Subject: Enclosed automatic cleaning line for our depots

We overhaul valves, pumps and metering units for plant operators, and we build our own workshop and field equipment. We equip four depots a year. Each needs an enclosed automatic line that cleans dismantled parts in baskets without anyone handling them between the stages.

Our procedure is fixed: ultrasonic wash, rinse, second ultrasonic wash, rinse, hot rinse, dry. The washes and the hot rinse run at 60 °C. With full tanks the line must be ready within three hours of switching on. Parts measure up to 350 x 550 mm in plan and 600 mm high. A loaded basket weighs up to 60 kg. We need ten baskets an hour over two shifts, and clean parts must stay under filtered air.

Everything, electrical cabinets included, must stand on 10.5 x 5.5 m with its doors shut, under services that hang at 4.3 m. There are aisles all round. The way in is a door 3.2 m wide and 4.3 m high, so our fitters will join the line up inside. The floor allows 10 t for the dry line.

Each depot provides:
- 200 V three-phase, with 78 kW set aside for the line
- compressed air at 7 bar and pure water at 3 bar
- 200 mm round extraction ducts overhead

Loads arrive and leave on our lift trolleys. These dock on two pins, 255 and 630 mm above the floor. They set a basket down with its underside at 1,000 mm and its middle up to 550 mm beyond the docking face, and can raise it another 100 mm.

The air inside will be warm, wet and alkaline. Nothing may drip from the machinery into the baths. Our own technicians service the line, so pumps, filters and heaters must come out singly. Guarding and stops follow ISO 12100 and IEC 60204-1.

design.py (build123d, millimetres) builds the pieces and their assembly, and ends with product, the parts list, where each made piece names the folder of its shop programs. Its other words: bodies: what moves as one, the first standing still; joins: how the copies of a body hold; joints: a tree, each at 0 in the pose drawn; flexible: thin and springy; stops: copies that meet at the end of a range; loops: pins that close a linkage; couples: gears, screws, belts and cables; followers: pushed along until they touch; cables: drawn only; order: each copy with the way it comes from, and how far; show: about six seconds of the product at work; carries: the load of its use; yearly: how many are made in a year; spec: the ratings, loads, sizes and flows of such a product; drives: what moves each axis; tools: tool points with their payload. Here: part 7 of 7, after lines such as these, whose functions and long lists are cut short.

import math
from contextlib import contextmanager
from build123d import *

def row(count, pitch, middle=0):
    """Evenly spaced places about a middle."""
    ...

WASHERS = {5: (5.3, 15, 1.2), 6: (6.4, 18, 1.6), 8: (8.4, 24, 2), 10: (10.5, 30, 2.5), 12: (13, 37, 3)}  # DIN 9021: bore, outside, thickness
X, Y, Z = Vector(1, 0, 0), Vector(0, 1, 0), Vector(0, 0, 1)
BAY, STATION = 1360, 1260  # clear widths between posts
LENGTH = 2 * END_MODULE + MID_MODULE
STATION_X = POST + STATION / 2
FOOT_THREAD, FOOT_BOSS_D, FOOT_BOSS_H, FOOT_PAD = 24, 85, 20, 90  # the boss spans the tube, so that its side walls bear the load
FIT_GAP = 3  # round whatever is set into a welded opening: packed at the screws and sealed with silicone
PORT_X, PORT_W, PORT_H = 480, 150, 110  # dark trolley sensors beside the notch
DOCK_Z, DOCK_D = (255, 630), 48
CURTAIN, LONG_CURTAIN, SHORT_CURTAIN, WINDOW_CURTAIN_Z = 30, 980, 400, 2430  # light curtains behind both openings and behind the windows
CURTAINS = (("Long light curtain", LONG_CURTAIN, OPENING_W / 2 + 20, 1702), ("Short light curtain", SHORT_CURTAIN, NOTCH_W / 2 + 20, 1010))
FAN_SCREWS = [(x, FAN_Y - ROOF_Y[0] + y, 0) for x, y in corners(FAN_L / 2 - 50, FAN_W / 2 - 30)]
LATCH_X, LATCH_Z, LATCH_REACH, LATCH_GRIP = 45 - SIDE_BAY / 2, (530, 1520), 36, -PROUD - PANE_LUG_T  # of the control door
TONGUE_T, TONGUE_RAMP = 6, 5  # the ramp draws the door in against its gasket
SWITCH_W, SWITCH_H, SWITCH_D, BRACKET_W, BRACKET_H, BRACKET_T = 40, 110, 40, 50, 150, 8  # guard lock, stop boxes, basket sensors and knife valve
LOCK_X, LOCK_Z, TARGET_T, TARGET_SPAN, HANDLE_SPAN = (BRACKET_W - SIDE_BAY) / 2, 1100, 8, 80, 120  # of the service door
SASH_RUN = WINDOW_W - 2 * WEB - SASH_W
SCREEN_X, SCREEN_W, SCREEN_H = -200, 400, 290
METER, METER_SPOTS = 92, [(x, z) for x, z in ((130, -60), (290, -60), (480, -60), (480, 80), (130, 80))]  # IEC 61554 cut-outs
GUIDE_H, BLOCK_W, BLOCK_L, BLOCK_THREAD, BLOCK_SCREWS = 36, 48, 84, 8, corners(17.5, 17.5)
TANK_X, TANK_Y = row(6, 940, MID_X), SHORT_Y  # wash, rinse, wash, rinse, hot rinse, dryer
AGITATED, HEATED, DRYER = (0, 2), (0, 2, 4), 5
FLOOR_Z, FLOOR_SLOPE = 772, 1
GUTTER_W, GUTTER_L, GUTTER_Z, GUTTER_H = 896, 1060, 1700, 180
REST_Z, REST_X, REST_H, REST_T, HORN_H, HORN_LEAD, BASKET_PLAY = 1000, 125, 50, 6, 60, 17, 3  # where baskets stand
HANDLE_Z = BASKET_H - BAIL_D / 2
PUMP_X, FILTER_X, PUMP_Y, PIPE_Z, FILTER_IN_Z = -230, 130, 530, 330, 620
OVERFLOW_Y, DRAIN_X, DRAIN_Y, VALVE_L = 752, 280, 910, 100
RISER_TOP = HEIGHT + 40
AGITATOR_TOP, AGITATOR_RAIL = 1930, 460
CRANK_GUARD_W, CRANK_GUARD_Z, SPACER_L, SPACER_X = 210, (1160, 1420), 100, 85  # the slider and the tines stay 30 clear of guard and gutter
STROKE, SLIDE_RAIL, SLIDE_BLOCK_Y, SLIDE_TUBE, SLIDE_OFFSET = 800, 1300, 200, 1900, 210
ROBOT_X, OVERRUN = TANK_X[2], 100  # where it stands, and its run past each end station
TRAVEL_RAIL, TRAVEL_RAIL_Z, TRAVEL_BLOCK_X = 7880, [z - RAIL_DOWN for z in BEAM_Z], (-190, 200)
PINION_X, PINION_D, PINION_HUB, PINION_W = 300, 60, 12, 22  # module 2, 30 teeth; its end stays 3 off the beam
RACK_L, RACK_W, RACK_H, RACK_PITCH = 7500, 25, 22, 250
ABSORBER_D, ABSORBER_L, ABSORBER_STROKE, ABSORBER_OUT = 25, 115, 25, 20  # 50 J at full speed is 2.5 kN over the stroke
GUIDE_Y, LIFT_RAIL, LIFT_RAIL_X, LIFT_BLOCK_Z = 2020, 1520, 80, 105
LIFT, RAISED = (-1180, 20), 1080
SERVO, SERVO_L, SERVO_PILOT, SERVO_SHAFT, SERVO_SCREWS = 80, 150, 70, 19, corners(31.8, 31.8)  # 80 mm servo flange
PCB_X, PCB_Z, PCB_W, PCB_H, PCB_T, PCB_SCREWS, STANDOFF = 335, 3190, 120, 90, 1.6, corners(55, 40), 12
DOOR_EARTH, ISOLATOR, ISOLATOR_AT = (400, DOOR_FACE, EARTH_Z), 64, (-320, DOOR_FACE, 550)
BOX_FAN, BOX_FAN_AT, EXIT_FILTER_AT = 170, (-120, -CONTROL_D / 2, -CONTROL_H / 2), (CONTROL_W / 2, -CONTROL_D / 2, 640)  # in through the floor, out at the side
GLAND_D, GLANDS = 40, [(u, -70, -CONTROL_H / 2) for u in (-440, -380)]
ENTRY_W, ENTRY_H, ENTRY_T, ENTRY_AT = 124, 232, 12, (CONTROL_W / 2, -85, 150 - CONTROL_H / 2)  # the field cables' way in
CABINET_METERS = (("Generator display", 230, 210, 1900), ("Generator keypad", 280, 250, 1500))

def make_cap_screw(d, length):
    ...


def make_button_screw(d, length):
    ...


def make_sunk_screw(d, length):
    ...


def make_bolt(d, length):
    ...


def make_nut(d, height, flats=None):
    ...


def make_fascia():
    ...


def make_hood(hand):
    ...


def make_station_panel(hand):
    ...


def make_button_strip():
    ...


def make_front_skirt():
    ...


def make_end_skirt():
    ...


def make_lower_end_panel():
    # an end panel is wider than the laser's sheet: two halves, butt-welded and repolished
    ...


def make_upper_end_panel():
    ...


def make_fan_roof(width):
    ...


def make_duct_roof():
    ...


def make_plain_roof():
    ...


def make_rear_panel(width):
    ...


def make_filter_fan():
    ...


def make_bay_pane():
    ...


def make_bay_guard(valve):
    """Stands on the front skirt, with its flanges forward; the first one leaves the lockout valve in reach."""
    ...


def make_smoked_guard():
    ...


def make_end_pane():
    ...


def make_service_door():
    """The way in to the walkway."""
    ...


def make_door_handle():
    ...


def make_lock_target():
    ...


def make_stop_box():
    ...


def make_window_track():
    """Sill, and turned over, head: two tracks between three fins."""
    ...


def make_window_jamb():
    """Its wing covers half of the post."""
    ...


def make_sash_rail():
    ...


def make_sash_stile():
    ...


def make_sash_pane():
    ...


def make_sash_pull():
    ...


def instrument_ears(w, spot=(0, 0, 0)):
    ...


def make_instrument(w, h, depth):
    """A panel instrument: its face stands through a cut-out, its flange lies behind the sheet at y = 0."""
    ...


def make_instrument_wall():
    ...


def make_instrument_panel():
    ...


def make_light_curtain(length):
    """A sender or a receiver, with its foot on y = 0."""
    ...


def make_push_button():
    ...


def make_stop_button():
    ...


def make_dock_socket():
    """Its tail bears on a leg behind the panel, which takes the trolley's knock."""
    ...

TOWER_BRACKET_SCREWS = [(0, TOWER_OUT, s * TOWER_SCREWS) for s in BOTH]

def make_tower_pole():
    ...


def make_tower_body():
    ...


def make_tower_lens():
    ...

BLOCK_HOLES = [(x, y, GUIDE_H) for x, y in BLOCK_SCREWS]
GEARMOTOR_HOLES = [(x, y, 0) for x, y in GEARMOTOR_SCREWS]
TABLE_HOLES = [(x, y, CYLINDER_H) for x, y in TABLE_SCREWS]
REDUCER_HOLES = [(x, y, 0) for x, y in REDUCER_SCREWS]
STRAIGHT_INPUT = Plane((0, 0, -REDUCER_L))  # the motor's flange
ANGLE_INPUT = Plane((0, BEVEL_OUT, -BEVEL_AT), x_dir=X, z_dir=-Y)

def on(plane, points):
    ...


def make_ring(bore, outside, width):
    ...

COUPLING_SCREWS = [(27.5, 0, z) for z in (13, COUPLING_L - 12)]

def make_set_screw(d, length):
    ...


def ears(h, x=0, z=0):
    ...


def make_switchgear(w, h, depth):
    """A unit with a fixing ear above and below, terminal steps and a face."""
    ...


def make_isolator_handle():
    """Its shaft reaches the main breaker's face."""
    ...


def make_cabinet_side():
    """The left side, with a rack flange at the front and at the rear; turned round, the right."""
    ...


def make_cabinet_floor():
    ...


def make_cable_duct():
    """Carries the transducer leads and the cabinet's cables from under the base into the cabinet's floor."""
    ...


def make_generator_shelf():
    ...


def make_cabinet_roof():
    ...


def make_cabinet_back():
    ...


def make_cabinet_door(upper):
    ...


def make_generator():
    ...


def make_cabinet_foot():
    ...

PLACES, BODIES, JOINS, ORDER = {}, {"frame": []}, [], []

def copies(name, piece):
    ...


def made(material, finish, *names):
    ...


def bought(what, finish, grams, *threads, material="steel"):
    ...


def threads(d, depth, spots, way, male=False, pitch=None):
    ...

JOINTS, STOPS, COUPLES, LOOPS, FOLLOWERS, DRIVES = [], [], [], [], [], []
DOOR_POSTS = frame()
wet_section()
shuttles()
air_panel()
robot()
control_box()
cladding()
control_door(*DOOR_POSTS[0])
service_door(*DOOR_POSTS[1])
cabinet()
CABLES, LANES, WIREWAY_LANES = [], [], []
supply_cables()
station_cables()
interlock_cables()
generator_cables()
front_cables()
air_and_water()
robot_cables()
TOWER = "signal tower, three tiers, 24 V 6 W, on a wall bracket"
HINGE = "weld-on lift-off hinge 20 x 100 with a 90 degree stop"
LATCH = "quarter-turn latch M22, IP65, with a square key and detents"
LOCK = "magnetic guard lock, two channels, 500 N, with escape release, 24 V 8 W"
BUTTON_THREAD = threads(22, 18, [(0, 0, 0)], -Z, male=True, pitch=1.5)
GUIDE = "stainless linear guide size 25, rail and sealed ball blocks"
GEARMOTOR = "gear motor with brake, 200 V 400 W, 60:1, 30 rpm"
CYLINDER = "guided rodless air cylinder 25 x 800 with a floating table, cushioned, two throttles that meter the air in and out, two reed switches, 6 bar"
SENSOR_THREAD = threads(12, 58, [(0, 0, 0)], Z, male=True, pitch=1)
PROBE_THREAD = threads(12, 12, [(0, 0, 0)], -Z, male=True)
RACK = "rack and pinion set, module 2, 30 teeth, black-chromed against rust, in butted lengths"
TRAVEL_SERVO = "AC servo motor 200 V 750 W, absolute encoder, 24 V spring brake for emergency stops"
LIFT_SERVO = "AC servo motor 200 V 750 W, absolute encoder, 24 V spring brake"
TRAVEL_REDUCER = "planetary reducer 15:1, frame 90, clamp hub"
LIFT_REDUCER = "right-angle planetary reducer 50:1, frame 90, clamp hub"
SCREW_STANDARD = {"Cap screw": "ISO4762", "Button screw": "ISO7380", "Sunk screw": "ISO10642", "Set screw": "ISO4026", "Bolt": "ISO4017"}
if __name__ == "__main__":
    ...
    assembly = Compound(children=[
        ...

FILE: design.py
        *copies("Box fan", make_instrument(BOX_FAN, BOX_FAN, 60)),  # Box fan
        *copies("Isolator handle", make_isolator_handle()),  # Isolator handle
        *copies("Nut M6", make_nut(6, 5.2, 10)),  # Nut M6
        *copies("Long light curtain", make_light_curtain(LONG_CURTAIN)),  # Long light curtain
        *copies("Smoked guard", make_smoked_guard()),  # Smoked guard
        *copies("Station fan roof", make_fan_roof(STATION)),  # Station fan roof
        *copies("Filter fan", make_filter_fan()),  # Filter fan
        *copies("Plain roof", make_plain_roof()),  # Plain roof
        *copies("Bay fan roof", make_fan_roof(BAY)),  # Bay fan roof
        *copies("Duct roof", make_duct_roof()),  # Duct roof
        *copies("Packer", make_ring(*WASHERS[5][:2], FIT_GAP)),  # Packer
        *copies("Station rear panel", make_rear_panel(STATION)),  # Station rear panel
        *copies("Bay rear panel", make_rear_panel(BAY)),  # Bay rear panel
        *copies("End skirt", make_end_skirt()),  # End skirt
        *copies("Lower end panel", make_lower_end_panel()),  # Lower end panel
        *copies("Upper end panel", make_upper_end_panel()),  # Upper end panel
        *copies("End pane", make_end_pane()),  # End pane
        *copies("Washer M5", make_ring(*WASHERS[5])),  # Washer M5
        *copies("Washer M6", make_ring(*WASHERS[6])),  # Washer M6
        *copies("Washer M8", make_ring(*WASHERS[8])),  # Washer M8
        *copies("Load hood", make_hood(1)),  # Load hood
        *copies("Green lens", make_tower_lens()),  # Green lens
        *copies("Amber lens", make_tower_lens()),  # Amber lens
        *copies("Red lens", make_tower_lens()),  # Red lens
        *copies("Tower pole", make_tower_pole()),  # Tower pole
        *copies("Tower body", make_tower_body()),  # Tower body
        *copies("Load panel", make_station_panel(1)),  # Load panel
        *copies("Button strip", make_button_strip()),  # Button strip
        *copies("Stop button", make_stop_button()),  # Stop button
        *copies("Button nut", make_nut(22, 6, 28)),  # Button nut
        *copies("Black button", make_push_button()),  # Black button
        *copies("White button", make_push_button()),  # White button
        *copies("Dock socket", make_dock_socket()),  # Dock socket
        *copies("Socket nut", make_nut(DOCK_D, 8, 60)),  # Socket nut
        *copies("Trolley sensor", make_instrument(PORT_W, PORT_H, 45)),  # Trolley sensor
        *copies("Nut M5", make_nut(5, 4.7, 8)),  # Nut M5
        *copies("Short light curtain", make_light_curtain(SHORT_CURTAIN)),  # Short light curtain
        *copies("Unload hood", make_hood(-1)),  # Unload hood
        *copies("Unload panel", make_station_panel(-1)),  # Unload panel
        *copies("Front skirt", make_front_skirt()),  # Front skirt
        *copies("Fascia", make_fascia()),  # Fascia
        *copies("Window track", make_window_track()),  # Window track
        *copies("Sash rail", make_sash_rail()),  # Sash rail
        *copies("Sash pane", make_sash_pane()),  # Sash pane
        *copies("Sash stile", make_sash_stile()),  # Sash stile
        *copies("Sash pull", make_sash_pull()),  # Sash pull
        *copies("Window jamb", make_window_jamb()),  # Window jamb
        *copies("Bay pane", make_bay_pane()),  # Bay pane
        *copies("Bay guard", make_bay_guard(False)),  # Bay guard
        *copies("Valve bay guard", make_bay_guard(True)),  # Valve bay guard
        *copies("Instrument wall", make_instrument_wall()),  # Instrument wall
        *copies("Instrument panel", make_instrument_panel()),  # Instrument panel
        *copies("Touch screen", make_instrument(SCREEN_W, SCREEN_H, 60)),  # Touch screen
        *copies("Temperature controller", make_instrument(METER, METER, 70)),  # Temperature controller
        *copies("Alarm lamp", make_push_button()),  # Alarm lamp
        *copies("Stop box", make_stop_box()),  # Stop box
        *copies("Guard lock", make_switchgear(SWITCH_W, SWITCH_H, SWITCH_D)),  # Guard lock
        *copies("Service door", make_service_door()),  # Service door
        *copies("Door handle", make_door_handle()),  # Door handle
        *copies("Lock target", make_lock_target()),  # Lock target
        *copies("Cabinet floor", make_cabinet_floor()),  # Cabinet floor
        *copies("Cabinet side", make_cabinet_side()),  # Cabinet side
        *copies("Generator shelf", make_generator_shelf()),  # Generator shelf
        *copies("Cabinet roof", make_cabinet_roof()),  # Cabinet roof
        *copies("Cabinet foot", make_cabinet_foot()),  # Cabinet foot
        *copies("Wash generator", make_generator()),  # Wash generator
        *copies("Fine wash generator", make_generator()),  # Fine wash generator
        *copies("Lower cabinet door", make_cabinet_door(0)),  # Lower cabinet door
        *copies("Upper cabinet door", make_cabinet_door(1)),  # Upper cabinet door
        *copies("Generator display", make_instrument(*CABINET_METERS[0][1:3], 50)),  # Generator display
        *copies("Generator keypad", make_instrument(*CABINET_METERS[1][1:3], 50)),  # Generator keypad
        *copies("Cabinet back", make_cabinet_back()),  # Cabinet back
        *copies("Cable duct", make_cable_duct()),  # Cable duct
        *copies("Bolt M12x140", make_bolt(12, 140)),  # Bolt M12x140
        *copies("Bolt M12x220", make_bolt(12, 220)),  # Bolt M12x220
        *copies("Button screw M4x10", make_button_screw(4, 10)),  # Button screw M4x10
        *copies("Button screw M5x10", make_button_screw(5, 10)),  # Button screw M5x10
        *copies("Button screw M5x12", make_button_screw(5, 12)),  # Button screw M5x12
        *copies("Button screw M5x16", make_button_screw(5, 16)),  # Button screw M5x16
        *copies("Button screw M5x6", make_button_screw(5, 6)),  # Button screw M5x6
        *copies("Button screw M5x8", make_button_screw(5, 8)),  # Button screw M5x8
        *copies("Button screw M6x12", make_button_screw(6, 12)),  # Button screw M6x12
        *copies("Button screw M6x16", make_button_screw(6, 16)),  # Button screw M6x16
        *copies("Cap screw M10x80", make_cap_screw(10, 80)),  # Cap screw M10x80
        *copies("Cap screw M3x8", make_cap_screw(3, 8)),  # Cap screw M3x8
        *copies("Cap screw M5x12", make_cap_screw(5, 12)),  # Cap screw M5x12
        *copies("Cap screw M5x16", make_cap_screw(5, 16)),  # Cap screw M5x16
        *copies("Cap screw M6x12", make_cap_screw(6, 12)),  # Cap screw M6x12
        *copies("Cap screw M6x16", make_cap_screw(6, 16)),  # Cap screw M6x16
        *copies("Cap screw M6x20", make_cap_screw(6, 20)),  # Cap screw M6x20
        *copies("Cap screw M6x25", make_cap_screw(6, 25)),  # Cap screw M6x25
        *copies("Cap screw M6x30", make_cap_screw(6, 30)),  # Cap screw M6x30
        *copies("Cap screw M6x35", make_cap_screw(6, 35)),  # Cap screw M6x35
        *copies("Cap screw M6x45", make_cap_screw(6, 45)),  # Cap screw M6x45
        *copies("Cap screw M6x70", make_cap_screw(6, 70)),  # Cap screw M6x70
        *copies("Cap screw M8x20", make_cap_screw(8, 20)),  # Cap screw M8x20
        *copies("Cap screw M8x25", make_cap_screw(8, 25)),  # Cap screw M8x25
        *copies("Cap screw M8x30", make_cap_screw(8, 30)),  # Cap screw M8x30
        *copies("Cap screw M8x35", make_cap_screw(8, 35)),  # Cap screw M8x35
        *copies("Cap screw M8x80", make_cap_screw(8, 80)),  # Cap screw M8x80
        *copies("Set screw M6x10", make_set_screw(6, 10)),  # Set screw M6x10
        *copies("Set screw M6x12", make_set_screw(6, 12)),  # Set screw M6x12
        *copies("Set screw M8x40", make_set_screw(8, 40)),  # Set screw M8x40
        *copies("Sunk screw M4x25", make_sunk_screw(4, 25)),  # Sunk screw M4x25
        *copies("Sunk screw M4x45", make_sunk_screw(4, 45)),  # Sunk screw M4x45
    ])

product = {
    "name": "Enclosed automatic cleaning line",
    "yearly": 4,
    "pieces": {
        **made("stainless steel 304", "stainless steel", "End base", "Middle base", "Base cross", "End cross", "Foot boss", "Leak pan", "Walkway", "Front partition", "Rear partition",
               "Front post", "Partition post", "Control post", "Joint post", "Beam post", "Rear post", "Short post", "Mullion", "End top rail", "Middle top rail", "Roof rail", "Window rail", "Bay rail",
               "Station rail", "Long side rail", "Short side rail", "Partition rail", "Middle wireway", "End wireway", "Post sleeve", "Base sleeve", "Pane lug", "Switch bracket"),
        **made("stainless steel 304", "polished stainless steel", "Guard rail", "Fascia", "Load hood", "Unload hood", "Load panel", "Unload panel", "Front skirt", "End skirt",
               "Lower end panel", "Upper end panel", "Instrument wall", "Instrument panel", "Bay guard", "Valve bay guard"),
        **made("stainless steel 304", "stainless steel", "Bay fan roof", "Station fan roof", "Duct roof", "Plain roof", "Bay rear panel", "Station rear panel", "Service door"),
        **made("aluminium 5052-H32", "dark grey paint", "Button strip"),
        **made("aluminium 6063-T6", "#eceaf0 paint", "Window track", "Window jamb", "Sash rail", "Sash stile"),
        **made("acrylic", "clear", "Sash pane", "Bay pane", "End pane"),
        **made("acrylic", "#7a6a70 plastic", "Smoked guard"),
        "Foot": bought("levelling foot M24 x 100, pad 90, 40 kN", "stainless steel", 950, threads(FOOT_THREAD, 83, [(0, 0, 32)], Z, male=True), material="stainless steel 304"),
        "Foot nut": {"bought": "ISO4035 M24", "finish": "stainless steel"},
        **{f"Nut M{d}": {"bought": f"ISO4032 M{d}", "finish": "stainless steel"} for d in (5, 6, 12)},
        "Thin nut M12": {"bought": "ISO4035 M12", "finish": "stainless steel"},
        "Packer": bought("packing washer 5.3 x 15, 1 to 6 thick as the gap needs", "stainless steel", 3.7, material="stainless steel 304"),
        **{f"Washer M{d}": bought(f"large washer DIN 9021 M{d}", "stainless steel", round(0.0062 * (outside ** 2 - bore ** 2) * t, 1), material="stainless steel 304") for d, (bore, outside, t) in WASHERS.items()},
        "Filter fan": bought("HEPA fan filter unit 1100 x 610, 200 V 150 W", "aluminium", 32000, threads(6, 15, FAN_SCREWS, -Z), material="aluminium"),
        "Sash pull": bought("stick-on sash pull 16 x 110", "#2a2c34 plastic", 4, material="plastic"),
        "Stop button": bought("emergency stop button 22 mm, two NC contacts 24 V", "red plastic", 70, BUTTON_THREAD, material="plastic"),
        "Stop box": bought("emergency stop button in its box, two NC contacts 24 V", "yellow plastic", 220, material="plastic"),
        "Guard lock": bought(LOCK, "#303236 plastic", 550, material="plastic"),
        "Lock target": bought(LOCK, "nickel", 270, threads(5, TARGET_T, [(0, 0, z) for z in row(2, TARGET_SPAN)], Y)),
        "Door handle": bought("bow handle 120, M5", "stainless steel", 160, threads(5, 12, [(0, 0, z) for z in row(2, HANDLE_SPAN)], -Y), material="stainless steel 304"),
        "Hinge pin": bought(f"pin half of a {HINGE}", "stainless steel", 210, material="stainless steel 304"),
        "Hinge knuckle": bought(f"socket half of a {HINGE}", "stainless steel", 170, material="stainless steel 304"),
        "Latch body": bought(LATCH, "#202226 paint", 50, BUTTON_THREAD),
        "Latch spindle": bought(LATCH, "zinc steel", 35, threads(5, 12, [(0, 0, LATCH_GRIP - TONGUE_T + 0.2)], Z)),
        "Latch cam": bought(LATCH, "zinc steel", 45),
        "Black button": bought("push button 22 mm black 24 V", "black plastic", 40, BUTTON_THREAD, material="plastic"),
        "White button": bought("push button 22 mm white 24 V", "white plastic", 40, BUTTON_THREAD, material="plastic"),
        "Alarm lamp": bought("pilot lamp 22 mm red 24 V 0.5 W", "red plastic", 30, BUTTON_THREAD, material="plastic"),
        "Button nut": bought("ring nut M22 x 1.5", "black plastic", 4, threads(22, 6, [(0, 0, 0)], Z, pitch=1.5), material="plastic"),
        "Dock socket": bought("trolley docking socket M48 x 1.5", "#3a3a3c paint", 330, threads(DOCK_D, 22, [(0, 0, 0)], -Z, male=True, pitch=1.5)),
        "Socket nut": bought("lock nut M48 x 1.5", "stainless steel", 80, threads(DOCK_D, 8, [(0, 0, 0)], Z, pitch=1.5)),
        **{piece: bought(f"safety light curtain, {length} mm field, 14 mm resolution, 24 V 4 W", "yellow plastic", length, material="aluminium") for piece, length, _, _ in CURTAINS},
        "Trolley sensor": bought("optical trolley sensor 24 V 2 W", "#15181c plastic", 400, threads(4, 12, instrument_ears(PORT_W), Y), material="plastic"),
        "Touch screen": bought("touch panel 19 inch 24 V 40 W", "#dcdcd2 plastic", 5200, threads(4, 12, instrument_ears(SCREEN_W), Y), material="plastic"),
        "Temperature controller": bought("temperature controller 96 x 96, Pt100 input, 24 V 3 W", "#34363c plastic", 300, threads(4, 12, instrument_ears(METER), Y), material="plastic"),
        "Tower pole": bought(TOWER, "stainless steel", 550, threads(5, 10, TOWER_BRACKET_SCREWS, -Y)),
        "Tower body": bought(TOWER, "white plastic", 300, material="plastic"),
        "Green lens": bought(TOWER, "#14705a plastic", 110, material="plastic"),
        "Amber lens": bought(TOWER, "#f08a1c plastic", 110, material="plastic"),
        "Red lens": bought(TOWER, "#ee3a24 plastic", 110, material="plastic"),
        **made("stainless steel 304", "stainless steel", "Station bar", "Bay bar", "Stand leg", "Middle stand rail", "End stand rail", "Middle skid rail", "End skid rail", "Skid", "Saddle",
               "Table leg", "Rail tube", "Cylinder tube", "Shuttle plate", "Shuttle cradle", "Shuttle guide", "Spacer", "Plenum", "Plenum lid", "Riser", "Lip duct", "Heater post", "Heater foot",
               "Agitator post", "Gearmotor plate", "Sensor lug", "Slider", "Crank", "Crank guard", "Connecting rod"),
        **made("stainless steel 316", "stainless steel", "Tank front", "Tank rear", "Tank floor", "Tank foot", "Baffle", "Drip hood", "Cross rib", "Side rib", "Overflow pipe", "Ledge", "Flow plate", "Gutter", "Spray bar", "Basket rest",
               "Heater flange", "Blank flange", "Probe bracket", "Tine", "Dryer front", "Dryer rear", "Dryer floor", "Dryer lid", "Air knife", "Knife socket", "Hot air duct", "Return air duct",
               "Suction pipe", "Delivery pipe", "Return pipe", "Drain pipe", "Supply header", "Drain header", "Blind cap", "Port cap",
               "Load supply header", "Unload supply header", "Load drain header", "Unload drain header", "Spill stub", "Rest hanger", "Rest tie", "Seat bar", "Basket guide", "Runway bracket", "Vent pipe"),
        **made("stainless steel 316", "polished stainless steel", "Basket tray", "Basket bar", "Basket bail", "Basket ring"),
        **made("rubber EPDM", "black rubber", "Heater gasket"),
        **made("foam", "#2c3a40 plastic", "Side jacket", "Front jacket", "Rim jacket"),
        "Rod bush": bought("self-lubricating flanged bush 16 x 22 x 15, bronze with graphite plugs", "bronze", 30, material="phosphor bronze"),
        "Agitator rail": bought(GUIDE, "steel", 3.2 * AGITATOR_RAIL, material="stainless steel 420"),
        "Slide rail": bought(GUIDE, "steel", 3.2 * SLIDE_RAIL, material="stainless steel 420"),
        "Guide block": bought(GUIDE, "steel", 510, threads(6, BLOCK_THREAD, BLOCK_HOLES, -Z), material="stainless steel 420"),
        "Proximity sensor": bought("full-metal inductive sensor M12 x 1, 4 mm range, IP68 and IP69K, 100 C, PNP, 24 V 10 mA", "nickel", 30, SENSOR_THREAD),
        "Sensor nut": {"bought": "ISO4035 M12x1", "finish": "nickel"},
        "Heater": bought("flanged immersion heater 200 V 15 kW with thermostat and thermal cut-out", "stainless steel", 7500, material="stainless steel 316"),
        "Transducer": bought("immersible ultrasonic transducer box 1 kW 40 kHz with legs and riser", "chrome", 14000, material="stainless steel 316"),
        "Level probe": bought("liquid level switch M12, 24 V", "stainless steel", 200, PROBE_THREAD, material="stainless steel 316"),
        "Gutter probe": bought("three-point level switch M12, 24 V", "stainless steel", 220, PROBE_THREAD, material="stainless steel 316"),
        "Leak switch": bought("optical leak switch M12 x 1, 24 V", "stainless steel", 170, threads(12, 12, [(0, 0, 0)], -Z, male=True, pitch=1), material="stainless steel 316"),
        "Temperature probe": bought("Pt100 probe M12", "stainless steel", 260, PROBE_THREAD, material="stainless steel 316"),
        "Pump": bought("centrifugal pump 60 L/min, 200 V 750 W, with weld-tail unions", "#56626c paint", 19000, material="stainless steel 316"),
        "Filter": bought("cartridge filter housing 40 inch, 5 micron, with gauge and weld-tail unions", "polished stainless steel", 16000, material="stainless steel 316"),
        "Valve": bought("air-operated diaphragm valve 1 inch with weld ends", "#dcdcd6 paint", 1800, material="stainless steel 316"),
        "Union": bought("conical union 1 inch with weld ends", "stainless steel", 330, material="stainless steel 316"),
        "Flow limiter": bought("constant-flow valve 12 L/min, 1 inch, with weld ends", "stainless steel", 160, material="stainless steel 316"),
        "Knife valve": bought("air-operated 2/2 valve 1/2 inch, normally shut, one 16 mm inlet and two 12 mm outlets", "aluminium", 450, material="aluminium"),
        "Basket sensor": bought("diffuse light sensor with background suppression, 600 mm, 24 V 1 W", "#303236 plastic", 120, material="plastic"),
        "Air fitting": bought("weld-on compression fitting for 12 mm tube", "stainless steel", 50, material="stainless steel 316"),
        "Hose nipple": bought("weld-on hose nipple 16 mm with its hose clip", "stainless steel", 90, material="stainless steel 316"),
        "Drain elbow": bought("weld-on hose elbow 16 mm with its hose clip", "stainless steel", 90, material="stainless steel 316"),
        "Hose tee": bought("weld-on branch piece, 1 inch to two 16 mm hoses, with their clips", "stainless steel", 650, material="stainless steel 316"),
        "Hose tail": bought("weld hose tail 32 mm with its hose clip", "stainless steel", 140, material="stainless steel 316"),
        "Blower": bought("hot-air blower 200 V 1.5 kW, stubs 76", "#56626c paint", 36000, material="stainless steel 304"),
        "Air heater": bought("lagged in-line air heater 200 V 12 kW with thermostat and thermal cut-out", "stainless steel", 9500, material="stainless steel 304"),
        "Hot air filter": bought("lagged in-line HEPA filter for 250 C, with a pressure switch and a twin Pt100 at its outlet, 24 V", "stainless steel", 6500, material="stainless steel 304"),
        "Duct sleeve": bought("wrap-round sleeve 76 x 80 of glass cloth and silicone, 250 C, with a hose clip at each end", "#b8502c plastic", 120, material="rubber silicone"),
        "Lid seal": bought("hollow silicone edge seal for 3 mm sheet, 200 C", "#b8502c plastic", 250, material="rubber silicone"),
        "Lid spacer": bought("ceramic insulating spacer 6.4 x 16 x 6", "white", 3, material="ceramic"),
        "Damper": bought("duct damper 200 mm", "stainless steel", 1900, material="stainless steel 304"),
        "Gearmotor": bought(GEARMOTOR, "#56626c paint", 13500, threads(8, 20, GEARMOTOR_HOLES, -Z)),
        "Gearmotor shaft": bought(GEARMOTOR, "steel", 600),
        "Guard spacer": bought("hexagon spacer M6 x 100, male and female", "stainless steel", 66, threads(6, 9, [(0, 0, 0)], -Z, male=True), threads(6, 14, [(0, 0, SPACER_L)], -Z), material="stainless steel 304"),
        "Shoulder screw": bought("hardened and ground stainless shoulder screw ISO 7379, 16 x 16, M12", "steel", 75, threads(12, 18, [(0, 0, 0)], -Z, male=True), material="stainless steel 420"),
        "Rodless cylinder": bought(CYLINDER, "aluminium", 4300, material="aluminium"),
        "Cylinder table": bought(CYLINDER, "aluminium", 700, threads(6, 12, TABLE_HOLES, -Z), material="aluminium"),
        **made("mild steel S235", "#3c4a55 paint", "Lower load beam", "Lower middle beam", "Lower unload beam", "Upper load beam", "Upper middle beam", "Upper unload beam"),
        **made("aluminium 6061-T6", "anodised aluminium", "Travel plate", "Guide plate", "Mast side", "Mast partition", "Reducer mount", "Carriage plate", "Stop block", "End stop", "Bearing housing"),
        **made("stainless steel 304", "stainless steel", "Dog", "Trough", "Glide trough", "Glide stand", "Zone cam", "Drip tray", "Drive shaft", "Idler axle", "Axle sleeve", "Chain anchor", "Chain clamp", "Chain comb", "Mast cover", "Mast cap", "Motor cover", "Lead bracket"),
        **made("stainless steel 316", "polished stainless steel", "Arm flange", "Arm", "Arm brace", "Spreader", "Hook yoke"),
        **made("PP", "white plastic", "Splash wall"),
        **made("FR4", "green", "Terminal board"),
        "Travel rail": bought(GUIDE, "steel", 3.2 * TRAVEL_RAIL, material="stainless steel 420"),
        "Lift rail": bought(GUIDE, "steel", 3.2 * LIFT_RAIL, material="stainless steel 420"),
        "Rack": bought(RACK, "blackened steel", 4.2 * RACK_L),
        "Pinion": bought(RACK, "blackened steel", 600, threads(6, 10, [(24, 0, PINION_HUB / 2 + 0.5)], -X)),
        "Buffer": bought("urethane buffer 25 x 20 on an M6 stud", "#c98a2a plastic", 18, threads(6, 14, [(0, 0, 0)], -Z, male=True), material="plastic"),
        "Shock absorber": bought("self-compensating shock absorber M25 x 1.5, stroke 25, 130 J", "nickel", 290, threads(ABSORBER_D, ABSORBER_L - 1, [(0, 0, 0)], -Z, male=True, pitch=1.5)),
        "Absorber nut": bought("lock nut M25 x 1.5", "nickel", 25, threads(ABSORBER_D, 8, [(0, 0, 0)], Z, pitch=1.5)),
        "Beam shim": bought("pack of stainless shims 50 x 80, 0 to 8 thick in steps of 0.05", "stainless steel", 105, material="stainless steel 304"),
        "Zone switch": bought("two-channel inductive safety switch M12 x 1, 4 mm range, 24 V 20 mA", "nickel", 30, SENSOR_THREAD),
        "Travel servo": bought(TRAVEL_SERVO, "#202226 paint", 2400),
        "Travel rotor": bought(TRAVEL_SERVO, "steel", 800),
        "Lift servo": bought(LIFT_SERVO, "#202226 paint", 2400),
        "Lift rotor": bought(LIFT_SERVO, "steel", 800),
        "Travel reducer": bought(TRAVEL_REDUCER, "aluminium", 2900, threads(6, 14, REDUCER_HOLES, -Z), threads(6, 16, on(STRAIGHT_INPUT, SERVO_SCREWS), Z)),
        "Travel output": bought(TRAVEL_REDUCER, "steel", 850),
        "Travel input": bought(TRAVEL_REDUCER, "steel", 350),
        "Lift reducer": bought(LIFT_REDUCER, "aluminium", 4600, threads(6, 14, REDUCER_HOLES, -Z), threads(6, 16, on(ANGLE_INPUT, SERVO_SCREWS), -Y)),
        "Lift output": bought(LIFT_REDUCER, "steel", 1350),
        "Lift input": bought(LIFT_REDUCER, "steel", 350),
        "Coupling": bought("jaw coupling 55 mm, keyed bores 22, 120 N m", "#b8402c paint", 800, threads(6, 13, COUPLING_SCREWS, -X)),
        "Sprocket key": bought("parallel key DIN 6885 A 8 x 7 x 32", "steel", 13),
        "Coupling key": bought("parallel key DIN 6885 A 6 x 6 x 22", "steel", 6),
        "Drive sprocket": bought("stainless sprocket ANSI 50, 20 teeth, keyed bore 30", "stainless steel", 1150, threads(6, 10, [(28, 0, 20)], -X), material="stainless steel 304"),
        "Idler sprocket": bought("stainless idler sprocket ANSI 50, 20 teeth, bore 42 with a ring groove", "stainless steel", 850, material="stainless steel 304"),
        "Chain": bought("rust-proofed, lube-free steel roller chain ANSI 50, 222 links, working load 6.3 kN", "nickel", 3700),
        "Shaft bearing inner": {"bought": "BEARING 6005"},
        "Shaft bearing outer": {"bought": "BEARING 6005"},
        "Idler bearing inner": {"bought": "BEARING 6004"},
        "Idler bearing outer": {"bought": "BEARING 6004"},
        "Retaining ring": {**bought("circlip DIN 472, 42 x 1.75", "steel", 5, material="stainless spring steel 301"), "flexible": True},
        "Lead bush": bought("split cable bush for a 46 mm hole", "black rubber", 10, material="rubber EPDM"),
        "Mast bush": bought("split cable bush for a 20 mm hole", "black rubber", 3, material="rubber EPDM"),
        "Grommet": bought("grommet for a 16 mm hole", "black rubber", 1, material="rubber EPDM"),
        "Lip seal": bought("lip seal 25 x 40 x 7", "black rubber", 10, material="rubber FKM"),
        "Standoff": bought("hexagon spacer M3 x 12, male and female", "brass", 2, threads(3, 6, [(0, 0, 0)], -Z, male=True), threads(3, 8, [(0, 0, STANDOFF)], -Z), material="brass"),
        **made("steel DC01", "#46586c paint", "Control box", "Control door"),
        **made("galvanised steel DX51D", "zinc steel", "Backplate"),
        **made("stainless steel 304", "stainless steel", "Air panel", "Air rail", "Cable duct"),
        **made("steel DC01", "#b4b4aa paint", "Cabinet side", "Generator shelf", "Cabinet roof", "Cabinet back"),
        **made("mild steel S235", "#b4b4aa paint", "Cabinet floor"),
        **made("steel DC01", "#eceaf0 paint", "Lower cabinet door", "Upper cabinet door"),
        "Main breaker": bought("earth-leakage breaker and isolator, 3 poles, 200 V 250 A", "#d8d8d0 plastic", 6000, material="plastic"),
        "Isolator handle": bought("door-coupled, lockable rotary handle with its shaft", "red plastic", 350, threads(4, 12, instrument_ears(ISOLATOR), Y), material="plastic"),
        "Branch breakers": bought("eight circuit breakers on a rail, 3 poles, 200 V, 10 to 63 A", "#d8d8d0 plastic", 3200, material="plastic"),
        "Auxiliary breakers": bought("two circuit breakers on a rail, 2 poles, 200 V 10 A", "#d8d8d0 plastic", 550, material="plastic"),
        "Safety contactor": bought("contactor, 3 poles, 300 A, 24 V coil", "#6a6e72 plastic", 5200, material="plastic"),
        "Safety relay": bought("two-channel safety controller with zone, delayed and guard-lock outputs, 24 V", "yellow plastic", 300, material="plastic"),
        "Power supply": bought("power supply 200 V to 24 V 20 A", "aluminium", 1500),
        "Circuit protectors": bought("eight electronic circuit breakers on a rail, 24 V, 1 to 4 A", "#d8d8d0 plastic", 300, material="plastic"),
        "PLC": bought("PLC rack with motion, input and output modules, 24 V 40 W", "#303236 plastic", 2800, material="plastic"),
        "Servo drive": bought("servo drive 200 V 750 W, 18 A peak, with a brake output and safe torque off", "#303236 plastic", 1600, material="plastic"),
        "Braking resistor": bought("aluminium-clad braking resistor 40 ohm 200 W with a thermal switch", "aluminium", 500, material="aluminium"),
        "Inverter": bought("inverter 200 V 1.5 kW with heat sink and fan", "#6a6e72 plastic", 1300, material="plastic"),
        "Heater relay": bought("solid-state relay on a heat sink, 3 poles, 200 V 60 A", "#303236 plastic", 1900, material="plastic"),
        "Terminal rail": bought("terminal blocks on a rail, with earth terminals", "#9a9c98 plastic", 2800, material="plastic"),
        "Cable gland": bought("cable gland M40 x 1.5", "grey plastic", 70, threads(GLAND_D, 14, [(0, 0, 0)], -Z, male=True, pitch=1.5), material="plastic"),

        "Entry frame": bought("split cable entry frame for 50 cables, IP54, with strain relief", "black plastic", 420, threads(5, ENTRY_T, ears(ENTRY_H), X), material="plastic"),
        "Clinch nut": {"bought": "CLINCH M5"},
        "Box fan": bought("filter fan IP54, 24 V 12 W, 250 m3/h", "grey plastic", 900, threads(4, 12, instrument_ears(BOX_FAN), Y), material="plastic"),
        "Exit filter": bought("exit filter IP54, 170 x 170", "grey plastic", 350, threads(4, 12, instrument_ears(BOX_FAN), Y), material="plastic"),
        "Door gasket": bought("self-adhesive EPDM foam strip 14 x 12", "black rubber", 130, material="foam"),
        "Gland nut": bought("lock nut M40 x 1.5", "grey plastic", 10, threads(GLAND_D, 6, [(0, 0, 0)], Z, pitch=1.5), material="plastic"),
        "Lockout valve": bought("hand-operated 3/2 shut-off and exhaust valve 1/2 inch for a padlock, 10 bar", "aluminium", 450, material="aluminium"),
        "Regulator": bought("air filter regulator with gauge and backflow function, 10 bar", "#8a7468 paint", 550, material="aluminium"),
        "Valve manifold": bought("manifold with two pressure zones: sixteen 3/2 and three 5/3 pressure-centre solenoid valves, 24 V 0.4 W each", "#4a4e58 plastic", 2600, material="aluminium"),
        "Wash generator": bought("19 inch rack of six ultrasonic generators, 200 V 1 kW each", "#54444e paint", 42000),
        "Fine wash generator": bought("19 inch rack of six sweeping ultrasonic generators, 200 V 1 kW each", "#aaa898 paint", 42000),
        "Generator display": bought("ultrasonic power display 24 V 8 W", "#3c4a5c plastic", 1400, threads(4, 12, instrument_ears(CABINET_METERS[0][1]), Y), material="plastic"),
        "Generator keypad": bought("generator operating panel 24 V 10 W", "#4a5260 plastic", 1800, threads(4, 12, instrument_ears(CABINET_METERS[1][1]), Y), material="plastic"),
        "Cabinet foot": bought("levelling foot M12, pad 60", "black plastic", 160, threads(12, 45, [(0, 0, 45)], Z, male=True)),
        **{name: {"bought": f"{standard} {name.split()[-1]}", "finish": "stainless steel"} for name in PLACES for kind, standard in SCREW_STANDARD.items() if name.startswith(kind + " M")},
    },
    "bodies": BODIES,
    "joins": JOINS,
    "joints": JOINTS,
    "stops": STOPS,
    "couples": COUPLES,
    "loops": LOOPS,
    "followers": FOLLOWERS,
    "drives": DRIVES,
    "order": ORDER,
    "tools": [{"on": "Hook yoke-1", "at": [ROBOT_X, TANK_Y, REST_Z + RAISED + HANDLE_Z], "payload_kg": 60}],
    # Supply: 200 V three-phase, 78 kW, 225 A, by two 4 x 35 mm2 cables to the 250 A breaker. Earth goes to the terminal rail, and from there to the earth screws
    #   of backplate and frame, of the control door and of the cabinet, where the paint is masked, and in its own cable to each motor and heater.
    # 200 V behind the two safety contactors, each circuit on a branch breaker:
    #   travel and lift servos, 4.8 A rated and 14 A peak: one 18 A servo drive each, a power and an encoder cable each through the rolling loop;
    #     the lift's drive passes the energy of a descent to the braking resistor, whose thermal switch the PLC reads
    #   five pumps, the blower and two agitator gear motors with their brakes, 7 A at most: one inverter and one cable each
    #   three tank heaters, 43 A, and the air heater, 35 A: breakers of 63 and 50 A, one 60 A solid-state relay and one 4 x 10 mm2 cable for 90 C each
    #   generator cabinet, 35 A: one cable; each generator feeds one transducer by its own screened lead
    # 200 V on the auxiliary breakers, which stay live after a stop: the power supply, and six filter fans, 4.5 A in all, on one cable.
    # 24 V 20 A from the power supply, in eight branches of 4 A at most behind the circuit protectors: PLC, safety relay, touch panel, temperature controllers, towers, sensors, light curtains, guard lock, box fan and valve manifold;
    #   the brakes of travel and lift, 0.4 A each, from their servo drives' brake outputs, in their power cables.
    # PLC inputs: the robot's seven sensors through the fused terminal board and its multicore; the six reed switches of the shuttles and the lid, the basket and park sensors,
    #   the level, gutter and leak switches, and the hot air filter's pressure switch. The robot lowers only where lid or shuttle stands at the right end.
    # PLC outputs: a command line to each servo drive and inverter, an enable cable to each generator rack, and the manifold's multicore.
    # Each Pt100 goes to a temperature controller: three tanks, the dryer, and the dryer's limiter. Their outputs come through the instrument panel's multicore to the heater relays,
    #   by way of a PLC contact: a low tank locks out its heater and its generator rack, a stopped blower the air heater. While a generator rack runs, one tank heater is held off.
    # A gutter's low point stops its pump, the middle one opens the fill and the high one shuts it. A leak switch shuts every fill valve and stops the pumps.
    # The five stop buttons, the guard lock and the window curtain lie in both channels of the safety relay. It has the drives brake at once, and drops the manifold;
    #   0.3 s later it drops both contactors and the servos' torque, and the spring brakes shut. From 600 mm/s the mast stands within 70 mm. Only a reset button outside starts the line again.
    # A station's curtains stop its shuttle; they stop the robot too, unless the zone switch sees a cam, which ends 1150 before each station.
    # Air, 7 bar, through the lockout valve, which vents the line when it is shut, to the first regulator, and from it to the other four: 0.2 bar purges the motor compartment, 3 bar goes through the knife valve to the air knives,
    #   5 bar feeds the manifold's sixteen pilot valves, and 6 bar its three 5/3 valves, whose centres feed both sides of a slide alike and so stop it. At lockout the cylinders empty back through valves and regulators.
    #   The throttles in the cylinders' ports set their speed and slow the air's return.
    "cables": CABLES,
    "carries": [{"on": ["Hook yoke-1", "Hook yoke-2"], "newtons": 600}],
    "spec": {"grams": 8500000, "size": [None, None, RISER_TOP], "volts": 200, "watts": 78000,
             "hot": {"Heater-1": 90, "Heater-2": 90, "Heater-3": 90, "Air heater-1": 110},
             "flows": [{"of": "water", "bar": 2, "in": [TANK_X[0] + PUMP_X, OVERFLOW_Y, GUTTER_Z - 20], "out": [TANK_X[0] + FILTER_X, TANK_Y, FLOOR_Z - 20], "bore": 25}]},
    "show": [{"move": {"lift": -RAISED, "crank 1": 180}, "seconds": 1},
             {"move": {"lift": 0, "crank 1": 360, "load shuttle": STROKE}, "seconds": 1},
             {"move": {"travel": TANK_X[4] - ROBOT_X, "crank 1": 540, "crank 3": 360}, "seconds": 0.8},
             {"move": {"lift": -RAISED, "crank 1": 720, "lid": STROKE}, "seconds": 0.8},
             {"move": {"lift": 0, "crank 1": 900}, "seconds": 0.8},
             {"move": {"travel": TANK_X[DRYER] - ROBOT_X, "crank 1": 1080}, "seconds": 0.6},
             {"move": {"lift": -RAISED, "unload shuttle": STROKE}, "seconds": 0.8},
             {"move": {"lift": 0}, "seconds": 0.8},
             {"move": {"travel": LENGTH - STATION_X - ROBOT_X, "lid": 0, "outer sash 2": SASH_RUN}, "seconds": 0.8},
             {"move": {"lift": -RAISED}, "seconds": 0.8}],
}
